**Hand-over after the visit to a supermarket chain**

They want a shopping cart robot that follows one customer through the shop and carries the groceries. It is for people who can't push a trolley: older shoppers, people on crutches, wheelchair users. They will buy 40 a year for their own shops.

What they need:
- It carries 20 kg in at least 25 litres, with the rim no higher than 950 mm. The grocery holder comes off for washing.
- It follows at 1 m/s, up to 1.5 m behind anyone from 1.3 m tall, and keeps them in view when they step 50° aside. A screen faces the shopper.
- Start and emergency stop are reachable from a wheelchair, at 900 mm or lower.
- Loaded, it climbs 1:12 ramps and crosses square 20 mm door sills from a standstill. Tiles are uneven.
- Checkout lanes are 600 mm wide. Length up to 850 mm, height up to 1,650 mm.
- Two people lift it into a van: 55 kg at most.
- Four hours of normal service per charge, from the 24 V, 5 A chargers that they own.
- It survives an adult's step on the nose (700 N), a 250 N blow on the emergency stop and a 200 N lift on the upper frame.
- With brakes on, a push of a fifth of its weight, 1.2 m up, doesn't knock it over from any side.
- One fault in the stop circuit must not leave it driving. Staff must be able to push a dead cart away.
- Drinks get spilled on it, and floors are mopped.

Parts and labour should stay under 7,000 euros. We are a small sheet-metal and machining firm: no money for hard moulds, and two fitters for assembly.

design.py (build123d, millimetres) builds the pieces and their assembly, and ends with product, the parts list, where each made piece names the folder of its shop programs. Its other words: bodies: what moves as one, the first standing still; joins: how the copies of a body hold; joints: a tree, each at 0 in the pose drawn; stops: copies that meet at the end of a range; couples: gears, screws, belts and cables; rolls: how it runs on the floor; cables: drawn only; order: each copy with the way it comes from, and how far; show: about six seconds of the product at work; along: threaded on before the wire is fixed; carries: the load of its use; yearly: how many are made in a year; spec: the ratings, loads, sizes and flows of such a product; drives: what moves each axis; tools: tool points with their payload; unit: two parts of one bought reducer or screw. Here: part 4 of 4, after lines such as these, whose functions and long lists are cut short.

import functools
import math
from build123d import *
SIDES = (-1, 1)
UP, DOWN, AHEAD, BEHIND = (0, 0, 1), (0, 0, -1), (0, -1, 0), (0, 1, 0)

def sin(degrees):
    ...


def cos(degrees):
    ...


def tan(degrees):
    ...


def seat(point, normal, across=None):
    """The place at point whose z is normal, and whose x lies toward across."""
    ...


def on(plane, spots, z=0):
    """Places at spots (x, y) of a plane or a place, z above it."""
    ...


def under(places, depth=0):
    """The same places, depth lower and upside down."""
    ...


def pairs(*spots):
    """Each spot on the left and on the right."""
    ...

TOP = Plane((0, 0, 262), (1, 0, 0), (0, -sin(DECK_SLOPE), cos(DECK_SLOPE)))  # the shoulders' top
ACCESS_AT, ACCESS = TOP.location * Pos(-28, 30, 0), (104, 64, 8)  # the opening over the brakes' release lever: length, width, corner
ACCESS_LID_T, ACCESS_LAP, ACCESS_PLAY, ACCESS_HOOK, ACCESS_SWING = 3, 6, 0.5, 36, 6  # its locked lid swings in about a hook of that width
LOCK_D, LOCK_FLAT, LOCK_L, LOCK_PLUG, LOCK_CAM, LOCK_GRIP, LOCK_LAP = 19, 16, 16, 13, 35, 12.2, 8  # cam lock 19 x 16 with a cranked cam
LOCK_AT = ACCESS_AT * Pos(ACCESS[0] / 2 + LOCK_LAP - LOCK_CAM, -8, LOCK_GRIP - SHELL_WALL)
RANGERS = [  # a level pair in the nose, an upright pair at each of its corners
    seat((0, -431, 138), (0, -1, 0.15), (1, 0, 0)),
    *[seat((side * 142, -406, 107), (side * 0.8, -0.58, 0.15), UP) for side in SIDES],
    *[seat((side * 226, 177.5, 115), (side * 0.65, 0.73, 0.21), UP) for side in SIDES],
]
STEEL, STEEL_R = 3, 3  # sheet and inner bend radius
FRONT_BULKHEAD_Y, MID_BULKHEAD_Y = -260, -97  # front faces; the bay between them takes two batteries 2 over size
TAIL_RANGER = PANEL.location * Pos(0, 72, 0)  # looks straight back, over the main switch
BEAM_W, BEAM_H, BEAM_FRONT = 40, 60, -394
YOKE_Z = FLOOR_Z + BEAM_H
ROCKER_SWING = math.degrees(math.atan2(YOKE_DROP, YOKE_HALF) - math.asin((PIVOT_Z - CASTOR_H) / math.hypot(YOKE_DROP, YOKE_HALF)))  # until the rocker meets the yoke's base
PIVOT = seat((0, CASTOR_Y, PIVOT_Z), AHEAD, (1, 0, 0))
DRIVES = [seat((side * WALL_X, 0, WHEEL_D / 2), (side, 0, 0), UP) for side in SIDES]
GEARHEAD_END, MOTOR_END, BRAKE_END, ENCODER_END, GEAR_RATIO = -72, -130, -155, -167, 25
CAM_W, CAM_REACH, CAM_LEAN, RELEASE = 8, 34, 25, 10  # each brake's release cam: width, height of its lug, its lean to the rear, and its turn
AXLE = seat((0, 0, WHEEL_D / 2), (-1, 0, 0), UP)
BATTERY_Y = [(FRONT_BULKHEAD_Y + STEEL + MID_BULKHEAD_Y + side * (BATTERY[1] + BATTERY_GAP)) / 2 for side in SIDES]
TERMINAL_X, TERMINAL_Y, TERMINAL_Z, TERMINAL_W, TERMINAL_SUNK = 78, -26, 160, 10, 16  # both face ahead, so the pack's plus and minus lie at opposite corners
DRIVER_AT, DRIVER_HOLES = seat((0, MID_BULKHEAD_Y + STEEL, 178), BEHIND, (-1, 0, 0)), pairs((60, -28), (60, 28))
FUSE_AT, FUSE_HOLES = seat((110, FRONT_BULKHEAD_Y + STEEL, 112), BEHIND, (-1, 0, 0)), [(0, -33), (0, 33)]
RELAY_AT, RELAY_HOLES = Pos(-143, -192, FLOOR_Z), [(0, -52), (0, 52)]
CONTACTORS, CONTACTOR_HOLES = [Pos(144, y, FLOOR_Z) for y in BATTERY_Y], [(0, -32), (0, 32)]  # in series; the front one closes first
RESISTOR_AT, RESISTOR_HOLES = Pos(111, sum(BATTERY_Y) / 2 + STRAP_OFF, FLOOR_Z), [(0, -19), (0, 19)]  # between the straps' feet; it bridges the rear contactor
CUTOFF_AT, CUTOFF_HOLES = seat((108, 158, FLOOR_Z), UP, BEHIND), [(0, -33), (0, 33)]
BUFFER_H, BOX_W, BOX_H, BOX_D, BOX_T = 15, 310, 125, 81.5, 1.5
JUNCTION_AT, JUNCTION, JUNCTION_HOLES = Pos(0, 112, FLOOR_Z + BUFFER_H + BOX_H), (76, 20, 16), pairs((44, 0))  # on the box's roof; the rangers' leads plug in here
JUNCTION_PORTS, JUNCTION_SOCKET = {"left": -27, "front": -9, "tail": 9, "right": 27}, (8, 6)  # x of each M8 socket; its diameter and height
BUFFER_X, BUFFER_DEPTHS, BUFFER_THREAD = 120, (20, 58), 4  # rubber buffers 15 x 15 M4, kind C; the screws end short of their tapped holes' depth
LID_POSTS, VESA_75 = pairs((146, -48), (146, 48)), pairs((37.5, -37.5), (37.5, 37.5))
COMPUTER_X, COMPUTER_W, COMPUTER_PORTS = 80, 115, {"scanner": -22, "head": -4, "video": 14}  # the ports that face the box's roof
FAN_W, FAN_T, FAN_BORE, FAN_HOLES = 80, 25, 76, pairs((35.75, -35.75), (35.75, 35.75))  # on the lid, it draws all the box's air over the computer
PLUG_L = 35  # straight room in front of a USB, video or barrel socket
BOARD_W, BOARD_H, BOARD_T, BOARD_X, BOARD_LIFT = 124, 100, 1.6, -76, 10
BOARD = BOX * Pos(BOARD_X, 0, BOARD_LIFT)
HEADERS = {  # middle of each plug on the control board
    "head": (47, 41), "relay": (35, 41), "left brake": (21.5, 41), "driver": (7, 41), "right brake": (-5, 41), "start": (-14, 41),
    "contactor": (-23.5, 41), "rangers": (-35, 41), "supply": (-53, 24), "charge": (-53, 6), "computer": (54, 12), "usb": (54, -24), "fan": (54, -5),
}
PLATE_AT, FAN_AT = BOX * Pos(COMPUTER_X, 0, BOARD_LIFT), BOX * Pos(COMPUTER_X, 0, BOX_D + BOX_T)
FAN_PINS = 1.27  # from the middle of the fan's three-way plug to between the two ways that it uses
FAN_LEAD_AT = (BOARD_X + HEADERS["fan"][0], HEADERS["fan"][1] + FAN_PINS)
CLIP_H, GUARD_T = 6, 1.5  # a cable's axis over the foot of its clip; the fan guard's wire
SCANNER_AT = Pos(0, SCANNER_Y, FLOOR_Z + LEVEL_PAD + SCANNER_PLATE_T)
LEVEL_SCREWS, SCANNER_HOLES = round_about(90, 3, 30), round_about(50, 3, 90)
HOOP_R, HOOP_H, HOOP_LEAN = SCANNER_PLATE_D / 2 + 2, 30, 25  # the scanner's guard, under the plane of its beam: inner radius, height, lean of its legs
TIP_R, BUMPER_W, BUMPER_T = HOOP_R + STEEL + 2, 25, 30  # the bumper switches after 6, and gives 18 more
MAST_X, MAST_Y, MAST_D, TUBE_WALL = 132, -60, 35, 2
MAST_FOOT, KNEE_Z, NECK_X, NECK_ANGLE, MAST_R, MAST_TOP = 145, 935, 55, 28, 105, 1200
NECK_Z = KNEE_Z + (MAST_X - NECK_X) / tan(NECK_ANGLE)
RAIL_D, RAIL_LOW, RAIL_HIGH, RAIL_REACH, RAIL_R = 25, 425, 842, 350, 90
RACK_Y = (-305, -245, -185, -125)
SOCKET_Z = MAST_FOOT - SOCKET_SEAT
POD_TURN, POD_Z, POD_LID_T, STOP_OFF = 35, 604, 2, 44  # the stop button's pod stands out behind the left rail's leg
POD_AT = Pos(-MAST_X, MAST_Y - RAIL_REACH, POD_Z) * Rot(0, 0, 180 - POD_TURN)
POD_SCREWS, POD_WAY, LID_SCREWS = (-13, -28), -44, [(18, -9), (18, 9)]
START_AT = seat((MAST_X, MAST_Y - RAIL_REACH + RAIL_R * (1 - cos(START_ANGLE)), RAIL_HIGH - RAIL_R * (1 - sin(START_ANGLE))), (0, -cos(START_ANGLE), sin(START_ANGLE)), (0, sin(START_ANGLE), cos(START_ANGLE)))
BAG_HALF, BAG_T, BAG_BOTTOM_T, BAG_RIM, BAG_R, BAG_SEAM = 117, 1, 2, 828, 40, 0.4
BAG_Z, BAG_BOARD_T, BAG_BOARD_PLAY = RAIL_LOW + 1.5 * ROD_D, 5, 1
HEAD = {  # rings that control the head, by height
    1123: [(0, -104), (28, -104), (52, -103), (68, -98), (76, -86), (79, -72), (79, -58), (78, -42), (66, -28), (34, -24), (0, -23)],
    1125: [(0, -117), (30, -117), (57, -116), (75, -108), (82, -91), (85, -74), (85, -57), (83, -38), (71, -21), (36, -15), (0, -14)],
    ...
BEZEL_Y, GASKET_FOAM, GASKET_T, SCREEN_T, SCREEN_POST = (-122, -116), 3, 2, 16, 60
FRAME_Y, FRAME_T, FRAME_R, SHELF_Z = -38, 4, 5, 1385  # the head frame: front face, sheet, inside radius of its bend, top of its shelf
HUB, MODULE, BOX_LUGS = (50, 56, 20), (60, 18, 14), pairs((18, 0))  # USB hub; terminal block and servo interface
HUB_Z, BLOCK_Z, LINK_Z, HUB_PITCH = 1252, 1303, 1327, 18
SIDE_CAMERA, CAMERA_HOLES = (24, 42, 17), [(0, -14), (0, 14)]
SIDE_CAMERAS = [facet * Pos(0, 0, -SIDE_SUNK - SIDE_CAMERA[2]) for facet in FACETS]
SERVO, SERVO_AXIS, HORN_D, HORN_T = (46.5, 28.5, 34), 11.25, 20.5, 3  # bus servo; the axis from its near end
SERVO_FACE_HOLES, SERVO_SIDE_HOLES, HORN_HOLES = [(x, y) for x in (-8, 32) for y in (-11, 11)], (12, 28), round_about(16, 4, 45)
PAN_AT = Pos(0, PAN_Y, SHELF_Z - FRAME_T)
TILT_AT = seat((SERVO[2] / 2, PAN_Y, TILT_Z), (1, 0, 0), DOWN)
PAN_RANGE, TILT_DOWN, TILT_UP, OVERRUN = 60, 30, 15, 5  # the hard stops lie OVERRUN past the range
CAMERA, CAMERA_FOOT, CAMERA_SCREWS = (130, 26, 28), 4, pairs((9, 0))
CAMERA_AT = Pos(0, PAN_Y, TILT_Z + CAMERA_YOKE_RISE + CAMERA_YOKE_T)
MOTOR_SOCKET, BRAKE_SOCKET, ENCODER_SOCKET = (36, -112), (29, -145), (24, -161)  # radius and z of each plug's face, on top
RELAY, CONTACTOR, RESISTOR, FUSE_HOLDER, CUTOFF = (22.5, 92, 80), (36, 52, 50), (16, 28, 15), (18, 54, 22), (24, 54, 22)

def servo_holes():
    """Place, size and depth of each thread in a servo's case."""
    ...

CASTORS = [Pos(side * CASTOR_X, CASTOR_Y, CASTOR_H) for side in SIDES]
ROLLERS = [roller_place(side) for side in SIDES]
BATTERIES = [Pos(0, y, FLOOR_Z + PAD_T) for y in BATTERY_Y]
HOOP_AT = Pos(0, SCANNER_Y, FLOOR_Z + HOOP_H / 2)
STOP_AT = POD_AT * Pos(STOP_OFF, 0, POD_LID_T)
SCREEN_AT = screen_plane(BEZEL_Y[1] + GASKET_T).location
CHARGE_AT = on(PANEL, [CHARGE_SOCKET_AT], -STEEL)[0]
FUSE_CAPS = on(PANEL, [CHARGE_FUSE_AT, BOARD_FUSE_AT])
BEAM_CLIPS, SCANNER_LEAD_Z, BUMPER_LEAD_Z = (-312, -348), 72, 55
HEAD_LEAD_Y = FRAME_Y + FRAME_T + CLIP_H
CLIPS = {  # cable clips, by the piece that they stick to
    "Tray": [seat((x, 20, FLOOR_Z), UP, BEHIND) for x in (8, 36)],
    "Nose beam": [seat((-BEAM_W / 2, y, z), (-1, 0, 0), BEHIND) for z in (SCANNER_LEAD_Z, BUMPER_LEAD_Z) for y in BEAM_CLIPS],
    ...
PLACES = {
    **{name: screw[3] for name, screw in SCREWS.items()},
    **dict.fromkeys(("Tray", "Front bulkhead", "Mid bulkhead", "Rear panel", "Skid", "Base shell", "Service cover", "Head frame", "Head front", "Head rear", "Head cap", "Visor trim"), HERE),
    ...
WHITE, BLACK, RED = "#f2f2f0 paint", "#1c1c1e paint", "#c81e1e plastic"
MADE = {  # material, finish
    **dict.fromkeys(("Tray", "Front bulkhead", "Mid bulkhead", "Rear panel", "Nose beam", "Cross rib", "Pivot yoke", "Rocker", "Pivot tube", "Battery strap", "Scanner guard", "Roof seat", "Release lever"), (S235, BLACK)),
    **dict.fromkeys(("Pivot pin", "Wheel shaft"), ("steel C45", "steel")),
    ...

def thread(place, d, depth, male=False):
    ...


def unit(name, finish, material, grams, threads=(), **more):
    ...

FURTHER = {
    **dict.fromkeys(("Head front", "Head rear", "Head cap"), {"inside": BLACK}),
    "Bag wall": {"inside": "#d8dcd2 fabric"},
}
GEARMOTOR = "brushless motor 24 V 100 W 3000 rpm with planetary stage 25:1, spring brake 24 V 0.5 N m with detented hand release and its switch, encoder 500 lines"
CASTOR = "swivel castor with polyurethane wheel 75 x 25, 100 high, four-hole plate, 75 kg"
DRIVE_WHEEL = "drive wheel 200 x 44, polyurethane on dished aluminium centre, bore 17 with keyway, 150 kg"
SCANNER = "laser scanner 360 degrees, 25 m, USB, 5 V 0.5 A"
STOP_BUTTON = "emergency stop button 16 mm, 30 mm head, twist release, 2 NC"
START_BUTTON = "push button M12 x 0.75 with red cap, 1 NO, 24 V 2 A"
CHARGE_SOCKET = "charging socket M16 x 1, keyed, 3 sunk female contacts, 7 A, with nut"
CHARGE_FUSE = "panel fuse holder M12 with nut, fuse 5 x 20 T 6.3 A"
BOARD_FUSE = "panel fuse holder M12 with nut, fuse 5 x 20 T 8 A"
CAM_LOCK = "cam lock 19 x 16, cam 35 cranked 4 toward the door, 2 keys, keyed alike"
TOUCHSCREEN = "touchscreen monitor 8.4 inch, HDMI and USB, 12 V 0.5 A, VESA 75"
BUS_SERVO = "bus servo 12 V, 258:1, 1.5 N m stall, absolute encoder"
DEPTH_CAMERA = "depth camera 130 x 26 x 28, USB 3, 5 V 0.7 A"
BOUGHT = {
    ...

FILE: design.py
    "Fan guard": unit("wire finger guard for an 80 mm fan", "chrome", "steel", 14),
    "Charge fuse": unit(CHARGE_FUSE, "black plastic", "PA6", 6, [thread(Pos(0, 0, 0), 12, 10, True)]),
    "Charge fuse nut": unit(CHARGE_FUSE, "black plastic", "PA6", 0.3, [thread(Pos(0, 0, 3), 12, 3)]),
    "Board fuse": unit(BOARD_FUSE, "black plastic", "PA6", 6, [thread(Pos(0, 0, 0), 12, 10, True)]),
    "Board fuse nut": unit(BOARD_FUSE, "black plastic", "PA6", 0.3, [thread(Pos(0, 0, 3), 12, 3)]),
    "Pivot clip": {"bought": "DIN6799 9"},
    "Castor nut": {"bought": "ISO7040 M8"},
    "Roller nut": {"bought": "ISO7040 M6"},
    "Fan nut": {"bought": "ISO10511 M4"},
    "Block nut": {"bought": "CLINCH M6"},
    **dict.fromkeys(("Frame nut", "Junction nut"), {"bought": "CLINCH M3"}),
    **dict.fromkeys(("Board standoff", "Plate standoff"), {"bought": "STANDOFF M3x10"}),
    "Pivot bush": unit("flanged composite bush 12 x 14 x 12, flange 20", "zinc steel", "steel", 4.7),
    "Roller screw": unit("shoulder screw 8 x 16, M6, ISO 7379, 12.9", "blackened steel", "steel", 13, [thread(Pos(0, 0, -2.6), 6, 8.4, True)]),
    "Circlip": unit("bore circlip DIN 472 35 x 1.5, groove 37 x 1.6", "blackened steel", "spring steel", 3.3, flexible=True),
    "Coupling key": unit("parallel key DIN6885 A 5 x 5 x 12, steel C45", "steel", "steel", 2.1),
    "Wheel key": unit("parallel key DIN6885 A 5 x 5 x 16, steel C45", "steel", "steel", 2.9),
    "Wheel washer": unit("shaft end washer M6, 25 x 4, zinc steel", "zinc steel", "steel", 14.4),
    "Lid post": unit("hexagon standoff M4 x 80 female-female", "zinc steel", "steel", 24, [thread(place, 4, 10) for place in (Pos(0, 0, BOX_D - BOX_T), Rot(180, 0, 0))]),
    "Screen spacer": unit("aluminium spacer 8 x 60 for M4", "aluminium", "aluminium", 5.8),
    "Buffer": unit("rubber buffer 15 x 15, M4, two tapped steel plates", "black rubber", "rubber", 7, [thread(place, 4, BUFFER_THREAD) for place in (Pos(0, 0, BUFFER_H), Rot(180, 0, 0))]),
    "Levelling pad": unit("rubber spacer 12 x 8 for M4, 70 Shore A", "black rubber", "rubber", 1),
    "Board grommet": unit("rubber edge grommet for a 112 x 22 opening", "black rubber", "rubber", 3),
    "Computer grommet": unit("rubber edge grommet for a 60 x 22 opening", "black rubber", "rubber", 1.8),
    "Lid grommet": unit("rubber grommet for a 10 mm hole, 10 x 6, 1.5 mm panel", "black rubber", "rubber", 0.6),
    "Scanner bumper": unit("self-adhesive safety bumper 25 x 30, half ring R57, foam with a 4-wire switching strip, 24 V", "black rubber", "foam", 70),
    "Lever grip": unit("push-on vinyl grip for flat bar 16 x 3", RED, "TPE", 2.4),
    "Lock barrel": unit(CAM_LOCK, "chrome", "zinc", 17.6, [thread(Pos(0, 0, 0), LOCK_D, LOCK_L, True)]),
    "Lock plug": unit(CAM_LOCK, "zinc steel", "zinc", 12),
    "Lock cam": unit(CAM_LOCK, "zinc steel", "steel", 10.5),
    "Lock nut": unit(CAM_LOCK, "zinc steel", "steel", 3.2, [thread(Pos(0, 0, 3), LOCK_D, 3)]),
    "Terminal boot": unit("insulating boot for an M5 battery terminal", "black rubber", "rubber", 4),
    "Battery sling": unit("sewn webbing sling 18 x 1, 710 round", "#1c1c1e fabric", "fabric", 9, flexible=True),
    "Castor plate": unit(CASTOR, "zinc steel", "steel", 153),
    "Castor fork": unit(CASTOR, "zinc steel", "steel", 194),
    "Castor wheel": unit(CASTOR, "dark grey rubber", "PA6", 87),
    "Wheel centre": unit(DRIVE_WHEEL, "aluminium", "aluminium", 720),
    "Tyre": unit(DRIVE_WHEEL, "#303032 rubber", "polyurethane", 360),
    "Gearhead case": unit(GEARMOTOR, "steel", "steel", 520),
    "Gearhead output": unit(GEARMOTOR, "steel", "steel", 330),
    "Motor stator": unit(GEARMOTOR, BLACK, "steel", 560),
    "Motor rotor": unit(GEARMOTOR, "steel", "steel", 240),
    "Motor brake": unit(GEARMOTOR, "zinc steel", "steel", 220),
    "Brake cam": unit(GEARMOTOR, "zinc steel", "steel", 33, [thread(seat((CAM_REACH, 0, 0), (1, 0, 0)), 4, 9)]),
    "Motor encoder": unit(GEARMOTOR, "black plastic", "PA6", 20),
    "Battery": unit("sealed deep-cycle lead-acid battery 12 V 22 Ah, M5 terminals", "#2a2a2c plastic", "ABS", 6500),
    "Fuse holder": unit("fuse holder with blade fuse 30 A 32 V", "black plastic", "PA6", 25),
    "Main switch": unit("rotary main switch 22 mm, 32 A 48 V DC", "black plastic", "PA6", 70, [thread(place, 4, 8) for place in on(Plane.XY, pairs((19, 0)))]),
    "Contactor": unit("DC contactor 40 A with 1 NC mirror contact, coil 24 V 0.1 A with suppressor", "black plastic", "PA6", 130),
    "Precharge resistor": unit("wirewound resistor 10 ohm 25 W in an aluminium case", "aluminium", "aluminium", 14),
    "Battery cut-off": unit("low-voltage cut-off 24 V 15 A, opens at 22 V", "black plastic", "PA6", 45),
    "Safety relay": unit("safety relay 24 V for stop buttons and 4-wire bumpers, two channels with cross-short detection, monitored reset by +24 V, 2 NO 6 A", "yellow plastic", "PA6", 160),
    "Motor driver": unit("brushless motor driver, 2 channels, 24 V, 20 A each, encoder inputs, serial link, 24 V safe-torque-off input", "#2a2a2c paint", "aluminium", 330),
    "Charge socket": unit(CHARGE_SOCKET, "nickel", "zinc", 11, [thread(Pos(0, 0, 11.5), 16, 11.5, True)]),
    "Charge socket nut": unit(CHARGE_SOCKET, "nickel", "zinc", 1.5, [thread(Pos(0, 0, 2), 16, 2)]),
    "Computer": unit("mini computer 19 V 65 W, VESA 75", "#303034 paint", "aluminium", 620, [thread(place, 4, 7) for place in under(on(Plane.XY, VESA_75))]),
    "Fan": unit("axial fan 80 x 80 x 25, 12 V 2 W, 70 m3/h", "black plastic", "PBT-GF30", 80),
    "Scanner base": unit(SCANNER, "black plastic", "ABS", 130, [thread(place, 3, 7) for place in under(on(Plane.XY, SCANNER_HOLES))]),
    "Scanner top": unit(SCANNER, "#a8acb0 plastic", "PC", 60),
    **dict.fromkeys(("Ranger", "Tail ranger"), unit("ultrasonic ranger, two transducers, 60 degree cone, 5 V 15 mA, serial bus", "#303032 plastic", "ABS", 8)),
    **dict.fromkeys(("Ranger sleeve", "Tail ranger sleeve"), unit("rubber sleeve for a 10 mm ultrasonic transducer", "black rubber", "rubber", 0.6)),
    "Ranger junction": unit("passive sensor distribution box, 4 keyed M8 sockets of 3 ways, 30 V 2 A", "black plastic", "PA6", 45),
    "Stop button body": unit(STOP_BUTTON, "black plastic", "PA6", 4, [thread(Pos(0, 0, -0.5), 16, 9, True)]),
    "Stop button head": unit(STOP_BUTTON, RED, "PA6", 7),
    "Stop button nut": unit(STOP_BUTTON, "black plastic", "PA6", 0.6, [thread(Pos(0, 0, -POD_LID_T), 16, 4)]),
    "Stop button contacts": unit(STOP_BUTTON, "black plastic", "PA6", 8),
    "Start button body": unit(START_BUTTON, "stainless steel", "stainless steel", 7, [thread(Pos(0, 0, 0), 12, 12, True)]),
    "Start button nut": unit(START_BUTTON, "stainless steel", "stainless steel", 1, [thread(Pos(0, 0, 3), 12, 3)]),
    "Start button cap": unit(START_BUTTON, RED, "PC", 1),
    "Bag binding": unit("woven binding tape 22 mm, folded", "#1d4a1c fabric", "fabric", 12, flexible=True),
    "Screen case": unit(TOUCHSCREEN, "black plastic", "ABS", 330, [thread(place, 4, 10) for place in under(on(Plane.XY, VESA_75), SCREEN_T)]),
    "Screen glass": unit(TOUCHSCREEN, "#cfeaf2 plastic", "glass", 100),
    "USB hub": unit("USB 3 hub module, 5 ports, 12 V in, 5 V 4 A out", "black plastic", "ABS", 45, [thread(place, 3, 6) for place in under(on(Plane.XY, BOX_LUGS))]),
    "Terminal block": unit("terminal block, 2 poles of 4 ways, 12 V 10 A", "grey plastic", "PA6", 20, [thread(place, 3, 6) for place in under(on(Plane.XY, BOX_LUGS))]),
    "Servo interface": unit("USB to servo bus interface, with its own input for 12 V 3 A", "black plastic", "ABS", 15, [thread(place, 3, 6) for place in under(on(Plane.XY, BOX_LUGS))]),
    "Side camera": unit("depth camera module 24 x 42 x 17, USB 3, 5 V 0.4 A", "black plastic", "aluminium", 32, [thread(place, 3, 6) for place in under(on(Plane.XY, CAMERA_HOLES))]),
    "Tracking camera": unit(DEPTH_CAMERA, "black plastic", "aluminium", 115, [thread(place, 3, 6) for place in under(on(Plane.XY, CAMERA_SCREWS))]),
    "Camera lens": unit(DEPTH_CAMERA, "#10141c plastic", "glass", 0.2),
    "Servo case": unit(BUS_SERVO, "black plastic", "PA6", 52, [thread(*hole) for hole in servo_holes()]),
    "Servo horn": unit(BUS_SERVO, "aluminium", "aluminium", 5, [thread(place, 2, HORN_T + 0.8) for place in on(Plane.XY, HORN_HOLES, HORN_T)]),
}


def named(*names, half=None):
    """The names of these pieces' copies: all, or their first (0) or second (1) half."""
    rows = [[f"{name}-{k + 1}" for k in range(len(PLACES[name]))] for name in names]
    return [copy for row in rows for copy in (row if half is None else row[half * len(row) // 2:(half + 1) * len(row) // 2])]


def place_of(copy):
    name, number = copy.rsplit("-", 1)
    return PLACES[name][int(number) - 1]


def axis_of(place, way=UP):
    """A direction of the place, as the product has it."""
    return [round(c, 6) for c in (place * Pos(*way)).position - place.position]


def joined(kind, holder, *names, half=None):
    """Each copy joined to the holder; copies of the holder take equal shares of them."""
    holders = named(holder, half=half) if holder in PLACES else [holder]
    return [[copy, holders[k * len(holders) // len(row)], kind] for row in (named(name, half=half) for name in names) for k, copy in enumerate(row)]


def put(what, way=None, travel=60, *then):
    """One step. Taken out again, what is put would go travel along way, and then on by each move of then."""
    if any(then):
        return [{"put": what, "path": [[travel * c for c in way], *then]}]
    return [{"put": what, **({"from": way, "travel": travel} if way else {})}]


def fit(*names, half=None, way=UP, travel=40, then=None):
    """Steps in which each copy comes along a way of its own place; those that come the same way come together."""
    steps = []
    for name in names:
        ways = {}
        for copy in named(name, half=half):
            ways.setdefault(tuple(axis_of(place_of(copy), way)), []).append(copy)
        steps += [step for direction, together in ways.items() for step in put(together, direction, travel, then)]
    return steps


def group(name, steps, way, travel, *then):
    """Built aside, then put in as one."""
    return [{"group": name, "steps": steps}, *put([f"@{name}"], way, travel, *then)]


def hinge(name, on_body, moves, place, **more):
    return {"name": name, "type": "hinge", "on": on_body, "moves": moves, "at": tuple(place.position), "axis": axis_of(place), **more}


HANDS, LIFT = {0: "left", 1: "right"}, (0, 0, 220)
GEARMOTOR_PIECES = ("Gearhead case", "Gearhead output", "Motor stator", "Motor rotor", "Motor brake", "Brake cam", "Motor encoder")
CASTOR_PIECES = ("Castor plate", "Castor fork", "Castor wheel")


def clips_on(holder):
    return [copy for copy in named("Cable clip") if place_of(copy) in CLIPS[holder]]


def clip_steps(holder):
    return [step for copy in clips_on(holder) for step in put([copy], axis_of(place_of(copy)), 15)]


def drive_steps(k):
    out, back = axis_of(DRIVES[k]), axis_of(DRIVES[k], DOWN)
    bearings = [[f"Bearing {ring} ring-{2 * k + n}" for ring in ("inner", "outer")] for n in (1, 2)]
    shaft = put(named("Wheel shaft", half=k)) + put(bearings[0], out) + fit("Bearing spacer", half=k, travel=60) + put(bearings[1], out) + fit("Coupling key", half=k, travel=10)
    drive = put(named("Bearing block", half=k)) + group(f"{HANDS[k]} shaft", shaft, out, 70) + fit("Circlip", half=k) + fit("Coupling", half=k, way=DOWN)
    drive += put(named(*GEARMOTOR_PIECES, half=k), back, 30) + fit("Motor screw", half=k, travel=20)
    wheel = fit("Block screw", "Hub spacer", half=k) + fit("Wheel key", half=k, travel=10) + put(named("Wheel centre", "Tyre", half=k), out) + fit("Wheel washer", "Wheel lock washer", "Wheel screw", half=k)
    return group(f"{HANDS[k]} drive", drive, out, 180) + wheel


def chassis_steps():
    rocker = put(named("Rocker")) + fit("Pivot tube", travel=90) + fit("Pivot bush", travel=15)
    steps = put(named("Tray")) + fit("Block nut", "Strap nut", "Levelling nut", travel=10)
    for wall, *nuts in (("Front bulkhead", "Front flange nut"), ("Mid bulkhead", "Mid flange nut"), ("Rear panel", "Tail nut", "Cover nut")):
        steps += group(wall.lower(), put(named(wall)) + fit(*nuts, travel=10), UP, 220)
    steps += fit("Nose beam") + put(named("Cross rib"), AHEAD) + fit("Scanner guard") + put(named("Roof seat"), AHEAD) + fit("Pivot yoke") + put(named("Scanner bumper"), AHEAD, 70)
    steps += put(named("Skid"), DOWN) + fit("Skid screw")
    steps += clip_steps("Tray") + clip_steps("Nose beam") + clip_steps("Cross rib")
    for k, hand in enumerate(("Left", "Right")):
        steps += group(f"{HANDS[k]} socket", put(named(f"{hand} socket")) + fit("Socket grommet", half=k, travel=12), BEHIND, 40, LIFT)
    steps += fit("Socket screw", "Roller", "Roller screw", "Roller nut") + drive_steps(0) + drive_steps(1)
    steps += group("rocker", rocker, UP, 50, (0, -200, 0)) + fit("Pivot pin", travel=110) + put(named("Pivot clip"), UP, 20)
    steps += [step for k, side in enumerate(SIDES) for step in put(named(*CASTOR_PIECES, half=k), (side, 0, 0), 100)] + fit("Castor screw", "Castor nut", travel=18)
    scanner = put(named("Scanner plate")) + put(named("Scanner base", "Scanner top"), UP) + fit("Scanner screw")
    return steps + fit("Levelling pad") + group("scanner", scanner, UP, 27, (0, -150, 0)) + fit("Levelling screw") + put(named("Scanner roof"), AHEAD, 130) + fit("Roof screw", travel=70)


def electrics_steps():
    computer = put(named("Computer plate")) + fit("Computer", "Computer screw")
    box = put(named("Electronics box")) + fit("Board standoff", "Plate standoff", way=DOWN, travel=15) + fit("Board grommet", "Computer grommet", "Buffer screw", "Junction nut", travel=10) + fit("Ranger junction", "Junction screw")
    box += fit("Buffer", way=DOWN) + group("computer", computer, BEHIND, 80) + fit("Control board", travel=80) + fit("Plate screw", "Board screw") + fit("Lid post", travel=90) + fit("Post screw")
    steps = fit("Motor driver", "Fuse holder", "Safety relay", "Contactor", "Precharge resistor", "Battery cut-off", "Unit screw", travel=30, then=LIFT) + fit("Main switch", way=DOWN, then=LIFT) + fit("Switch screw")
    steps += fit("Charge socket", way=DOWN, then=LIFT) + fit("Charge socket nut", "Charge fuse", "Board fuse") + fit("Charge fuse nut", "Board fuse nut", travel=30, then=LIFT)
    steps += fit("Tail ranger sleeve", "Tail ranger", way=DOWN, travel=12, then=LIFT)
    steps += group("electronics box", box, UP, 220) + fit("Box screw") + put(named("Release lever"), UP, 120) + fit("Lever screw", "Lever grip")
    return steps + put(named("Battery pad"), UP, 220)


def closing_steps():
    """When the frame's leads are plugged in: the box's lid, which goes in over the rear panel, and the shell, which goes on under the rails."""
    lid = put(named("Box lid")) + fit("Lid grommet", "Fan", "Fan duct", "Fan guard", "Fan screw", "Fan nut")
    shell = put(named("Base shell")) + fit("Ranger sleeve", "Ranger", way=DOWN, travel=12) + clip_steps("Base shell") + fit("Hatch rim")
    return group("lid", lid, BEHIND, 14, (0, 0, 86), (0, 100, 0)) + fit("Lid screw") + group("shell", shell, UP, 168, (0, -750, 0)) + fit("Shell washer", "Shell screw")


def battery_steps():
    """Through the hatch and under the rack, as when they are changed."""
    way = UP, 206, (0, -450, 0)
    steps = [step for k in HANDS for step in group(f"battery {k + 1}", put(named("Battery", half=k)) + put(named("Battery sling", half=k), BEHIND), *way)]
    steps += fit("Terminal boot", travel=20)
    for k in HANDS:
        steps += group(f"strap {k + 1}", put(named("Battery strap", half=k)) + fit("Strap pad", half=k), *way)
    return steps + fit("Strap screw", travel=220)


def frame_steps():
    ladder = put(named("Left upright")) + put(named("Lower rung", "Upper rung"), (1, 0, 0)) + put(named("Right upright"), (1, 0, 0))
    rack = put(named("Left rail")) + put(named("Rack rod"), (1, 0, 0)) + put(named("Right rail"), (1, 0, 0)) + put(named("Rack runner"), UP)
    pod = put(named("Stop pod")) + fit("Stop pod insert", "Pod lid insert", travel=10)
    lid = put(named("Pod lid")) + put(named("Stop button body", "Stop button head"), UP) + fit("Stop button nut", "Stop button contacts", way=DOWN)
    steps = group("frame", ladder + group("rack", rack, AHEAD, 40), UP, 130) + fit("Clamp screw", travel=60)
    steps += group("stop pod", pod, axis_of(POD_AT, (1, 0, 0)), 30) + fit("Stop pod screw", "Hole plug") + group("stop button", lid, UP, 50) + fit("Pod lid screw")
    start = put(named("Start pod")) + put(named("Start button body", "Start button cap"), axis_of(START_AT)) + fit("Start button nut", way=DOWN)
    return steps + group("start button", start, axis_of(START_AT), 40) + fit("Start pod screw")


def head_steps():
    camera = put(named("Camera yoke")) + put(named("Tracking camera", "Camera lens"), UP) + fit("Camera screw", travel=10)
    front = put(named("Head front")) + fit("Head front insert", travel=12) + put(named("Screen bezel"), BEHIND) + put(named("Screen gasket"), BEHIND)
    cap = put(named("Head cap")) + fit("Cap insert", travel=12) + put(named("Visor trim"), AHEAD)
    head = put(named("Head frame")) + fit("Frame nut", travel=10) + clip_steps("Head frame") + put(named("Servo case", "Servo horn", half=0), DOWN) + fit("Pan servo screw", "Pan cradle", "Pan horn screw")
    head += put(named("Servo case", "Servo horn", half=1), UP) + fit("Cradle screw") + group("camera", camera, UP, 50) + fit("Tilt horn screw", "Idler bush", "Idler screw")
    head += group("cap", cap, UP, 120) + fit("Cap screw", "USB hub", "Terminal block", "Servo interface", "Module screw", "Screen spacer", travel=15)
    for k, hand in enumerate(("Left", "Right")):
        post = put(named(f"{hand} camera post")) + fit("Camera post insert", "Side camera", "Side camera screw", half=k, travel=10)
        head += group(f"{HANDS[k]} side camera", post, AHEAD, 40)
    head += fit("Camera post screw") + put(named("Screen case", "Screen glass"), AHEAD) + fit("Screen screw", travel=80)
    steps = put(named("Rear neck clamp"), BEHIND) + put(named("Front neck clamp"), AHEAD) + fit("Neck grommet", travel=12) + group("head", head, BEHIND, 3, LIFT) + fit("Neck screw", travel=50)
    return steps + group("face", front, AHEAD, 120) + fit("Head front screw") + put(named("Head rear"), BEHIND, 120) + fit("Head rear screw", travel=70)


def cover_steps():
    swing = {"at": tuple((ACCESS_AT * Pos(-ACCESS[0] / 2, 0, 0)).position), "axis": axis_of(ACCESS_AT, AHEAD), "angle": ACCESS_SWING}
    lid = put(named("Access lid"), axis_of(ACCESS_AT, (cos(ACCESS_SWING), 0, sin(ACCESS_SWING))), ACCESS_LAP + 2, axis_of(ACCESS_AT, (0, 0, 30)))
    cover = put(named("Service cover")) + fit("Cover tongue", "Access gasket") + [{**lid[0], "turn": swing}]
    cover += put(named("Lock barrel", "Lock plug"), axis_of(LOCK_AT)) + fit("Lock nut", "Lock cam", way=DOWN)
    deck = put(named("Deck support")) + fit("Deck")
    bag = put(named("Bag bottom")) + fit("Bag wall", "Bag binding") + fit("Bag board", travel=420)
    steps = group("cover", cover, axis_of(TOP.location, BEHIND), 300) + fit("Cover washer", "Cover screw")
    steps += group("deck", deck, axis_of(TOP.location), 15, axis_of(TOP.location, (0, -80, 0))) + fit("Deck washer", "Deck screw", "Bag hook", "Hook rivet")
    return steps + group("bag", bag, UP, 35, (0, -470, 0)) + fit("Bag strap")  # each strap is buttoned onto its hook


def port(place, point, way, lead=16):
    """A terminal or plug at a point of the place, and the end of the straight lead that leaves it."""
    return [(place * Pos(Vector(point) + Vector(way) * length)).position for length in (0, lead)]


def header(name, aside=0, lead=29):
    x, y = HEADERS[name]
    return port(BOARD, (x, y + aside, BOARD_T), UP, lead)


def cable(d, colour, start, corners, end, slack_from=None):
    """From one port by way of corners (x, y, z, and a radius if it isn't the least) to another; slack_from: a body that moves, and the port on it."""
    route = [(Vector(*tuple(corner)[:3]), (*corner, 3.2 * d)[3]) for corner in [*start, *corners, *end[::-1]]]
    ways = [(b - a).normalized() for (a, _), (b, _) in zip(route, route[1:])]
    points = [(route[0][0], ways[0])]
    for (corner, radius), before, after in zip(route[1:], ways, ways[1:]):
        run = radius * tan(before.get_angle(after) / 2)
        points += [(point, way) for point, way in ((corner - before * run, before), (corner + after * run, after)) if run > 0.5 and (point - points[-1][0]).length > 1]
    through = [("chassis", *point) for point in points + [(route[-1][0], ways[-1])]]
    if slack_from:
        body, (plug, lead) = slack_from
        through.insert(0, (body, plug, (lead - plug).normalized()))
    return {"d": d, "finish": f"{colour} plastic", "through": [[body, [round(c, 2) for c in point], [round(c, 4) for c in way]] for body, point, way in through]}


def twin(d, start, corners, end):
    """A red and a black lead side by side."""
    beside = lambda points, shift: [(*(c + shift for c in tuple(point)[:3]), *tuple(point)[3:]) for point in points]
    return [cable(d, colour, *(beside(points, side * 0.4 * d) for points in (start, corners, end))) for side, colour in zip(SIDES, ("red", "black"))]


def battery_post(k, side, lead=21):
    return port(BATTERIES[k], (side * (TERMINAL_X + TERMINAL_W / 2), TERMINAL_Y, TERMINAL_Z), (side, 0, 0), lead)


def over_box(name, y, z=183):
    """From a plug in the board's top row up through the box's roof, and along to y."""
    plug, lead = header(name)
    return [plug, lead, (lead.X, lead.Y, z), (lead.X, y, z)]


def step_terminal(place, size, x, end, lead=16):
    return port(place, (x, end * (size[1] / 2 - 4), size[2] - 6), UP, lead)


def driver_terminal(x, y, lead=18):
    return port(DRIVER_AT, (-x, y, 25), UP, lead)


def switch_terminal(x, y=0):
    return port(PLACES["Main switch"][0], (-x, y, -30), DOWN, 14)


def computer_port(name):
    """In the computer's top, under the opening in the box's roof."""
    return port(PLACES["Computer"][0], (COMPUTER_PORTS[name], COMPUTER_W / 2, 26), (0, 1, 0), PLUG_L + 13)


def computer_flank(name):
    """In the side that faces the board, level with that plug of the board."""
    x, y = HEADERS[name]
    return port(PLACES["Computer"][0], (-COMPUTER_W / 2, y, 36), (-1, 0, 0), COMPUTER_X - COMPUTER_W / 2 - BOARD_X - x)


def drive_plug(k, socket):
    return port(DRIVES[k], (socket[0], 0, socket[1]), (1, 0, 0), 20)


def ranger_plug(k, x=0):
    return port(RANGERS[k], (x, 0, -11.5), DOWN, 10)


def junction_port(name, spare=0):
    return port(JUNCTION_AT, (JUNCTION_PORTS[name], 0, JUNCTION[2] + JUNCTION_SOCKET[1]), UP, PLUG_L + spare)


def through_clips(holder):
    """Into each clip and out of it."""
    return [(clip * Pos(side * 6, 0, CLIP_H)).position for clip in CLIPS[holder] for side in SIDES]


def contactor_terminal(k, x, end, lead=16):
    return step_terminal(CONTACTORS[k], CONTACTOR, x, end, lead)


def hub_port(side, row, spare=10):
    """Three sockets stand in each side of the hub."""
    return port(PLACES["USB hub"][0], (side * HUB[0] / 2, row * HUB_PITCH, HUB[2] / 2), (side, 0, 0), PLUG_L + spare)


def screw_terminal(name, x, y=0, lead=12):
    """On the face of one of the head's modules."""
    return port(PLACES[name][0], (x, y, (HUB if name == "USB hub" else MODULE)[2]), UP, lead)


def screen_port(x, spare=10):
    """In the upper edge of the hump on the screen's back."""
    return port(SCREEN_AT, (x, 48, 3.5 - SCREEN_T), (0, 1, 0), PLUG_L + spare)


def along_nose(x, ahead, z, end):
    """From x under the cross rib, ahead of the bulkhead, and along the nose beam's left side at z, clear of the castor."""
    y, high = FRONT_BULKHEAD_Y - ahead, YOKE_Z - CLIP_H
    return [(x, y, high), *[(-BEAM_W / 2 - CLIP_H, *spot) for spot in ((y, high), (BEAM_CLIPS[0] + 14, z), (end, z))]]

def mast_foot(side, y):
    return [(side * MAST_X, MAST_Y + y, SOCKET_Z - 20)]


def up_mast(side, y, top):
    return [(side * x, MAST_Y + y, z, *radius) for x, z, *radius in ((MAST_X, KNEE_Z, MAST_R), (NECK_X, NECK_Z, MAST_R), (NECK_X, top))]


# Supply rails
#   24 V, 30 A fuse: two 12 V batteries in series, main switch, two contactors in series (40 A); leads of 4 square mm.
#   24 V, 2 x 10 A peak: contactors to the motor driver. The front one closes first, and charges the driver through 10 ohms with 2.5 A; then the board closes the rear one.
#   24 V, 8 A fuse beside the main switch: low-voltage cut-off, control board; leads of 1.3 square mm. At 22 V the cut-off takes every load off the batteries.
#   24 V, 1.1 A resettable fuse on the control board: safety relay, start button, contactors' coils, brakes.
#   Charger, 5 A: socket, 6.3 A fuse, batteries; its third contact tells the board to inhibit driving.
#   19 V, 3.5 A: converter on the control board, for the computer.
#   12 V, 3.5 A: converter on the control board, to the terminal block in the head, which feeds the screen, the servo interface and the hub. The hub makes the cameras' 5 V.
#   12 V, 0.5 A resettable fuse: the fan, and a 5 V converter for the board's logic and the rangers. The scanner has 5 V from the computer.
# Drivers and inputs
#   Wheel motors and their encoders: the two channels of the motor driver, which the board commands over a serial link.
#   Brakes, rear contactor and fan: a transistor each on the control board.
#   Both channels of the safety relay run through the stop button, the bumper's switching strip and the board's watchdog relay.
#   One of its outputs feeds the front contactor; the other the rear contactor, the brakes and the driver's safe-torque-off input.
#   Its reset is +24 V from the start button through both contactors' mirror contacts, so it won't arm with a welded contact. The board only listens to the button.
#   Rangers: the junction, then the board's microcontroller. This lets the watchdog lapse if a ranger finds something too near for the speed, or the computer falls silent.
#   The release lever, under its locked lid, lifts both brakes without any supply; the switch in the left brake then tells the board to inhibit driving.
#   Pan and tilt servos: servo interface. Cameras, touch input and servo interface: hub, then USB to the computer.
# Between the clips the leads are tied in bundles, and inside the tubes they run in braided sleeves; neither is drawn
CABLES = [
    cable(4, "black", battery_post(0, -1), [(side * 104, BATTERY_Y[1] + TERMINAL_Y, 218) for side in SIDES], battery_post(1, 1)),  # battery link
    cable(4, "red", battery_post(0, 1, 27), [], port(FUSE_AT, (0, 27, 10), (0, 1, 0))),  # plus to the fuse
    cable(4, "red", port(FUSE_AT, (0, -27, 10), (0, -1, 0), 22), [(123.5, -222, 63), (123.5, -110, 63), (131, -99, 63), (131, -80, 63), (131, -80, 37), (8, -80, 37), (8, 148, 37)], switch_terminal(-14, -6)),  # fuse to the main switch
    cable(4, "red", switch_terminal(14, -6), [(36, 148, 37), (36, -58, 37), (157, -58, 37), (157, -85, 37), (157, -85, 114)], contactor_terminal(0, 13, -1, 39)),  # to the front contactor
    cable(4, "red", contactor_terminal(0, 13, 1), [], contactor_terminal(1, 13, -1)),  # on to the rear one
    *[cable(2, "red", step_terminal(RESISTOR_AT, RESISTOR, 0, end, 48), [], contactor_terminal(1, -14, end, 13)) for end in SIDES],  # precharge
    cable(4, "red", contactor_terminal(1, -7, 1, 26), [(137, -51, 101), (20, -51, 101)], driver_terminal(20, -22)),  # to the motor driver
    cable(4, "black", battery_post(1, -1, 43), [(-126, -164, 101), (-126, -51, 101), (-20, -51, 101)], driver_terminal(-20, -22)),  # minus to the motor driver
    cable(4, "red", switch_terminal(14, 8), [], port(FUSE_CAPS[1], (0, 0, -30), DOWN, 17)),  # to the board's fuse
    cable(2.5, "red", port(FUSE_CAPS[1], (-5.2, 0, -20), (-1, 0, 0), 14), [], step_terminal(CUTOFF_AT, CUTOFF, 6, 1, 10)),  # to the cut-off
    cable(2.5, "black", step_terminal(CUTOFF_AT, CUTOFF, -6, 1, 12), [(56, 141, 59), (56, 141, 37), (56, -38, 37), (56, -38, 92), (-32, -38, 92), (-32, -38, 156)], driver_terminal(-32, -22)),  # its return
    cable(2.5, "red", step_terminal(CUTOFF_AT, CUTOFF, 6, -1, 30), [(163, 150, 77), (163, 95, 100), (163, 95, 191), (106, 93, 191), (106, 93, 155)], header("supply", 2, 37)),  # 24 V to the board
    cable(2.5, "black", step_terminal(CUTOFF_AT, CUTOFF, -6, -1, 24), [(163, 140, 71), (163, 89, 92), (163, 89, 191), (114, 89, 191), (114, 89, 150)], header("supply", -2, 33)),  # its return
    cable(2.5, "red", port(CHARGE_AT, (-3, 0, -12), DOWN, 28), [], port(FUSE_CAPS[0], (0, 0, -30), DOWN, 13)),  # charger plus to its fuse
    cable(4, "red", port(FUSE_CAPS[0], (-5.2, 0, -20), (-1, 0, 0), 14), [(-1, 141, 46)], switch_terminal(-14, 8)),  # on to the batteries' side of the switch
    cable(3, "black", header("charge", 0, 24), [(104, 79, 140), (104, 79, 191), (163, 79, 191), (163, 79, 42.5), (-28, 79, 42.5), (-28, 136, 42.5)], port(CHARGE_AT, (3, 0, -12), DOWN, 40)),  # charger minus, drive inhibit
    *[cable(5, "orange", drive_plug(k, MOTOR_SOCKET), [], driver_terminal(side * 45, -22)) for k, side in enumerate(SIDES)],  # motors
    *[cable(3, "grey", drive_plug(k, ENCODER_SOCKET), [(side * 12, 0, 185)], driver_terminal(side * 22, 7)) for k, side in enumerate(SIDES)],  # encoders
    cable(3, "brown", over_box("left brake", 22), [(-28, 22, 183), (-28, 22, 149)], drive_plug(0, BRAKE_SOCKET)),  # and its switch
    cable(3, "brown", over_box("right brake", 0), [(28, 0, 183)], drive_plug(1, BRAKE_SOCKET)),
    cable(3, "grey", over_box("driver", 12), [(0, 12, 183)], driver_terminal(0, 7)),  # serial link, safe torque off
    cable(5, "yellow", over_box("relay", 52), [(-80, 52, 183), (-80, -76, 183), (-80, -76, 121), (-116, -76, 121)], step_terminal(RELAY_AT, RELAY, 5, 1)),  # relay's supply, reset and output, both channels of the watchdog
    cable(3, "yellow", step_terminal(RELAY_AT, RELAY, 0, -1), [(-140, -270, 121), (-105, -270, 103), (105, -270, 103), (140, -270, 121)], contactor_terminal(0, -4, -1, 46)),  # front contactor's coil, loop of the mirror contacts
    cable(3, "yellow", contactor_terminal(0, 0, 1), [], contactor_terminal(1, 0, -1)),  # that loop, on to the rear contactor
    cable(3, "yellow", over_box("contactor", 36), [(99.5, 36, 50), (148, 36, 50), (148, -84, 50), (148, -84, 91)], contactor_terminal(1, 4, 1)),  # rear contactor's coil
    *twin(2, step_terminal(RELAY_AT, RELAY, 7, -1, 25), [(-120, -252, 130), (-120, -252, 85), *along_nose(-120, 10, BUMPER_LEAD_Z, -366), (-54, -422, 46)], port(HOOP_AT, (-HOOP_R - STEEL - BUMPER_T / 2, 0, 0), BEHIND, 18)),  # the bumper: a pair of cores for each channel
    cable(4, "yellow", step_terminal(RELAY_AT, RELAY, -5, 1), [*mast_foot(-1, -7), (-MAST_X, MAST_Y - 7, RAIL_LOW), (-MAST_X, MAST_Y - RAIL_REACH, RAIL_LOW, RAIL_R)],
          [*port(STOP_AT, (-4.4, 0, -33), (-1, 0, -0.9), 14), (POD_AT * Pos(0, 0, POD_WAY)).position]),  # both channels of the stop button
    *twin(1.6, over_box("start", MAST_Y - 7), [(90, MAST_Y - 7, 120), *mast_foot(1, -7), (MAST_X, MAST_Y - 7, RAIL_HIGH), (MAST_X, MAST_Y - RAIL_REACH + 50, RAIL_HIGH, 50)], port(START_AT, (2.7, 0, 2), (1, 0, -0.2), 8)),
    cable(3, "black", header("computer", lead=16), [], computer_flank("computer")),  # 19 V
    cable(3, "grey", header("usb", lead=16), [], computer_flank("usb")),
    *twin(1.6, header("fan", FAN_PINS, BOX_D), [], port(FAN_AT, (-FAN_W / 2, FAN_LEAD_AT[1], 8.6), (-1, 0, 0), 8)),
    cable(3.5, "black", computer_port("scanner"), [(-58, 0, 214), (-72, -84, 214), (-72, -84, 85), (-127, -84, 85), *along_nose(-127, 18, SCANNER_LEAD_Z, -404)], port(SCANNER_AT, (0, 38, 10), (0, 1, 0), 13)),  # scanner
    cable(4, "grey", over_box("rangers", JUNCTION_AT.position.Y), [], port(JUNCTION_AT, (JUNCTION[0] / 2, 0, 12), (1, 0, 0))),  # to the rangers' junction
    # The shell's three leads are plugged in from behind when it is down, and come off with it.
    cable(3, "grey", ranger_plug(0), [(0, -400, 160), *through_clips("Base shell"), (182, -10, 244), (150, 50, 250)], junction_port("front", 22)),
    cable(3, "grey", ranger_plug(2, 2), [(100, -396, 112), (8, -392, 132)], ranger_plug(0, 8)),
    cable(3, "grey", ranger_plug(0, -8), [(-8, -392, 132), (-100, -396, 112)], ranger_plug(1, 2)),
    *[cable(3, "grey", ranger_plug(3 + k, 8), [(side * 192, 112, 183), (side * 146, 112, 228)], junction_port(HANDS[k])) for k, side in enumerate(SIDES)],
    cable(3, "grey", port(TAIL_RANGER, (0, 0, -11.5), DOWN, 12), [(163, 160, 108), (163, 122, 140), (163, 122, 198), (118, 122, 239)], junction_port("tail", 11)),  # round the box's lid
    cable(4, "red", over_box("head", 36, 192), [(80, -10, 192), (80, MAST_Y, 192), (80, MAST_Y, 120), *mast_foot(1, 0), *up_mast(1, 0, 1268), (NECK_X, -72, BLOCK_Z)], screw_terminal("Terminal block", 22, lead=20)),  # 12 V to the head
    cable(4, "blue", computer_port("head"), [(-88, MAST_Y + 7, 214), (-88, MAST_Y + 7, 120), *mast_foot(-1, 7), *up_mast(-1, 7, 1216), (-76, -62, 1232)], hub_port(-1, 0, 18)),  # USB to the head
    cable(4, "black", computer_port("video"), [(-94, MAST_Y, 214), (-94, MAST_Y, 120), *mast_foot(-1, 0), *up_mast(-1, 0, 1347)], screen_port(-36, 13)),  # video
    cable(2.5, "red", screw_terminal("Terminal block", 8), [], screw_terminal("USB hub", 8, 20)),  # 12 V to the hub
    cable(2.5, "red", screw_terminal("Terminal block", -6), [], screw_terminal("Servo interface", -6)),  # 12 V to the servos
    cable(2.5, "red", screw_terminal("Terminal block", -20, lead=28), [(-20, -80, 1342)], screen_port(-20, 8)),  # 12 V to the screen
    cable(3, "black", hub_port(1, 0, 18), [(78, -48, 1344), (42, -80, 1344)], screen_port(42)),  # touch input
    cable(3, "black", hub_port(1, 1, 14), [], port(PLACES["Servo interface"][0], (MODULE[0] / 2, 0, 7), (1, 0, 0), PLUG_L + 9)),
    *[cable(3, "blue", hub_port(side, -1), [(side * 70, -84, 1234), (side * 76, -88, 1290)], port(camera, (-side * SIDE_CAMERA[0] / 2, 0, 7), (-side, 0, 0), PLUG_L)) for side, camera in zip(SIDES, SIDE_CAMERAS)],  # obstacle cameras
    cable(2.5, "brown", screw_terminal("Servo interface", 20), [], port(PAN_AT, (20, -4, -SERVO[2]), DOWN)),  # pan servo
    # Slack loops behind the shelf take up the pan and the tilt.
    cable(2.5, "brown", [(-44, -18, 1394)], [(-42, -16, 1380), (-36, HEAD_LEAD_Y, 1364), (-36, HEAD_LEAD_Y, 1334), (-52, HEAD_LEAD_Y + 6, 1318), (-52, -45, 1318), (-40, -70, 1326)], port(PAN_AT, (0, 4, -SERVO[2]), DOWN, 15), ("pan cradle", port(TILT_AT, (22, 0, -SERVO[2]), DOWN))),  # tilt servo
    cable(3.5, "blue", [(0, -8, SHELF_Z - 15)], [(0, -8, 1355), (0, HEAD_LEAD_Y, 1326), (0, HEAD_LEAD_Y, 1298), (-72, HEAD_LEAD_Y + 8, 1270)], hub_port(-1, 1, 12), ("camera", port(CAMERA_AT, (0, CAMERA[1] / 2, 18), (0, 1, 0)))),  # tracking camera
]

product = {
    "name": "Person-following supermarket cart",
    "yearly": 40,
    "pieces": {
        **{name: {"folder": name.lower().replace(" ", "_"), "material": material, "finish": finish, **FURTHER.get(name, {})} for name, (material, finish) in MADE.items()},
        **BOUGHT,
    },
    "bodies": {
        "chassis": named("Tray"),
        **{f"{hand} wheel": named("Wheel shaft", "Bearing inner ring", "Bearing spacer", "Hub spacer", "Coupling", "Coupling key", "Wheel key", "Gearhead output", "Wheel centre", "Tyre", "Wheel washer", "Wheel lock washer", "Wheel screw", half=k) for k, hand in HANDS.items()},
        **{f"{hand} {body}": named(piece, half=k) for k, hand in HANDS.items() for body, piece in (("rotor", "Motor rotor"), ("fork", "Castor fork"), ("castor wheel", "Castor wheel"), ("roller", "Roller"))},
        "rocker": named("Rocker", "Pivot tube", "Pivot bush", "Castor plate", "Castor screw", "Castor nut"),
        "release lever": named("Release lever", "Brake cam", "Lever screw", "Lever grip"),
        "pan cradle": ["Servo horn-1", "Servo case-2", *named("Pan cradle", "Pan horn screw", "Cradle screw", "Idler bush", "Idler screw")],
        "camera": ["Servo horn-2", *named("Camera yoke", "Tilt horn screw", "Tracking camera", "Camera lens", "Camera screw")],
        "lock cam": named("Lock plug", "Lock cam"),
        "stop head": named("Stop button head"),
        "start cap": named("Start button cap"),
    },
    "joins": [
        *joined("weld", "Tray", "Front bulkhead", "Mid bulkhead", "Rear panel", "Nose beam", "Scanner guard"),
        *joined("weld", "Nose beam", "Front bulkhead", "Pivot yoke", "Scanner guard", "Roof seat"),
        *joined("glue", "Scanner guard", "Scanner bumper"),
        *joined("weld", "Cross rib", "Nose beam", "Front bulkhead", "Tray"),
        *joined("weld", "Rocker", "Pivot tube"),
        *joined("press", "Pivot tube", "Pivot bush"),
        *joined("press", "Wheel shaft", "Bearing inner ring"),
        # Self-clinching: the sheet flows into the groove of each shank, which is drawn plain
        *joined("press", "Tray", "Block nut", "Strap nut", "Levelling nut"),
        *joined("press", "Front bulkhead", "Front flange nut"),
        *joined("press", "Mid bulkhead", "Mid flange nut"),
        *joined("press", "Rear panel", "Tail nut", "Cover nut"),
        *joined("press", "Electronics box", "Board standoff", "Plate standoff", "Junction nut"),
        *joined("press", "Head frame", "Frame nut"),
        *joined("press", "Stop pod", "Stop pod insert", "Pod lid insert"),
        *joined("press", "Head front", "Head front insert"),
        *joined("press", "Head cap", "Cap insert"),
        *[join for k, hand in enumerate(("Left", "Right")) for join in joined("press", f"{hand} camera post-1", "Camera post insert", half=k)],
        *[join for k, hand in enumerate(("Left", "Right")) for join in joined("snap", f"{hand} socket-1", "Socket grommet", half=k) + joined("stake", f"{hand} rail-1", "Hook rivet", half=k)],
        *joined("snap", "Front neck clamp", "Neck grommet"),
        *joined("snap", "Left rail", "Hole plug"),
        *[[clip, f"{holder}-1", "glue"] for holder in CLIPS for clip in clips_on(holder)],
        *joined("glue", "Battery strap", "Strap pad"),
        *[[battery, pad, kind] for pad, battery, kind in joined("rests", "Battery", "Battery pad")],  # with play in its bay; the strap squeezes the foam over and under it by a third
        *joined("snap", "Electronics box", "Board grommet", "Computer grommet"),
        *joined("snap", "Box lid", "Lid grommet"),
        *joined("glue", "Tray", "Battery pad"),
        *joined("glue", "Battery", "Battery sling"),
        *joined("press", "Battery", "Terminal boot"),
        *joined("press", "Release lever", "Lever grip"),
        *joined("glue", "Base shell", "Hatch rim"),
        *joined("glue", "Service cover", "Cover tongue", "Access gasket"),
        *joined("snap", "Base shell", "Ranger sleeve"),
        *joined("press", "Ranger", "Ranger sleeve"),
        *joined("snap", "Rear panel", "Tail ranger sleeve"),
        *joined("press", "Tail ranger", "Tail ranger sleeve"),
        # The deck lies on an elastic transfer tape, whose thickness is left out
        *joined("glue", "Deck support", "Deck"),
        *[join for hand in ("Left", "Right") for join in joined("weld", f"{hand} upright", f"{hand} rail", "Lower rung", "Upper rung") + joined("weld", f"{hand} rail", "Rack rod")],
        *[join for hand in ("Left", "Right") for join in joined("clamp", f"{hand} upright", f"{hand} socket", "Front neck clamp", "Rear neck clamp")],
        *[join for runner in named("Rack runner") for join in joined("weld", runner, "Rack rod")],
        *joined("rests", "Bag bottom", "Bag board"),
        *joined("sew", "Bag wall", "Bag bottom", "Bag binding"),
        *joined("sew", "Bag binding", "Bag strap"),
        *joined("glue", "Head cap", "Visor trim"),
        *joined("glue", "Head front", "Screen bezel"),
        *joined("glue", "Screen bezel", "Screen gasket"),
    ],
    "joints": [
        *[{**hinge(f"{hand} {body}", "chassis", f"{hand} {body}", places[k]), "axis": (1, 0, 0)} for k, hand in HANDS.items() for body, places in (("wheel", DRIVES), ("rotor", DRIVES), ("roller", ROLLERS))],
        hinge("rocker", "chassis", "rocker", PIVOT, range=[-ROCKER_SWING, ROCKER_SWING], holds_by="load"),
        *[hinge(f"{hand} swivel", "rocker", f"{hand} fork", CASTORS[k]) for k, hand in HANDS.items()],
        *[hinge(f"{hand} castor wheel", f"{hand} fork", f"{hand} castor wheel", PLACES["Castor wheel"][k]) for k, hand in HANDS.items()],
        hinge("pan", "chassis", "pan cradle", PAN_AT, range=[-PAN_RANGE, PAN_RANGE]),
        hinge("tilt", "pan cradle", "camera", TILT_AT, range=[-TILT_UP, TILT_DOWN]),
        hinge("brake release", "chassis", "release lever", AXLE, range=[0, RELEASE], holds_by=named("Motor brake", "Brake cam", half=0)),
        hinge("lock", "chassis", "lock cam", LOCK_AT, range=[0, 90], holds_by=named("Lock barrel", "Lock plug")),
        # The latch and the springs of both buttons lie inside them, and the stop button's twist to release has no joint
        {**hinge("stop button", "chassis", "stop head", under([STOP_AT])[0], range=[0, 4], holds_by=named("Stop button body", "Stop button head")), "type": "slide"},
        {**hinge("start button", "chassis", "start cap", under(PLACES["Start button cap"])[0], range=[0, 1.5], holds_by=named("Start button body", "Start button cap")), "type": "slide"},
    ],
    "stops": [{"joint": "rocker", "at": side * ROCKER_SWING, "between": named("Rocker", "Pivot yoke")} for side in SIDES],
    "couples": [{"follows": f"{hand} rotor", "drive": f"{hand} wheel", "ratio": GEAR_RATIO, "between": named("Motor rotor", "Gearhead output", half=k), "unit": True} for k, hand in HANDS.items()],
    "drives": [
        *[{"joint": f"{hand} wheel", "by": named("Motor stator", "Motor rotor", half=k), "rated": 5, "peak": 12, "speed": 690, "brake": True} for k, hand in HANDS.items()],
        *[{"joint": joint, "by": named("Servo case", "Servo horn", half=k), "rated": 0.3, "peak": 1.5, "speed": speed} for k, (joint, speed) in enumerate((("pan", 90), ("tilt", 60)))],
    ],
    "tools": [{"on": "Bag board-1", "at": (0, sum(RACK_Y) / len(RACK_Y), BAG_Z + BAG_BOTTOM_T + BAG_BOARD_T), "payload_kg": 20}],
    "rolls": {"along": AHEAD, "wheels": [[f"{hand} {body}", f"{piece}-{k + 1}"] for k, hand in HANDS.items() for body, piece in (("wheel", "Tyre"), ("castor wheel", "Castor wheel"))]},
    "carries": [{"on": named("Bag board"), "newtons": 200}],
    # Each lead ends in a keyed plug or a lug, which isn't drawn
    "cables": CABLES,
    # Welding and coating lie between the first steps, and the cables are threaded before the frame goes in
    "order": chassis_steps() + electrics_steps() + frame_steps() + head_steps() + closing_steps() + battery_steps() + cover_steps(),
    "show": [
        {"move": {"pan": -45, "tilt": 10}, "seconds": 1},
        {"move": {"pan": 45, "tilt": -10}, "seconds": 1.5},
        {"move": {"pan": 0, "tilt": 20, "roll": 300}, "seconds": 1.5},
        {"move": {"tilt": 0, "roll": 900}, "seconds": 2},
    ],
    "spec": {"grams": 50000, "size": [None, None, max(HEAD)], "volts": 24, "loads": [
        {"on": "Stop button body-1", "newtons": 250, "way": DOWN},  # a blow of the hand
        {"on": "Lower rung-1", "newtons": 200, "way": UP},  # a hand that lifts
        *[{"on": copy, "newtons": 700, "way": DOWN} for copy in named("Scanner roof", "Scanner guard")],  # an adult's step
    ]},
}
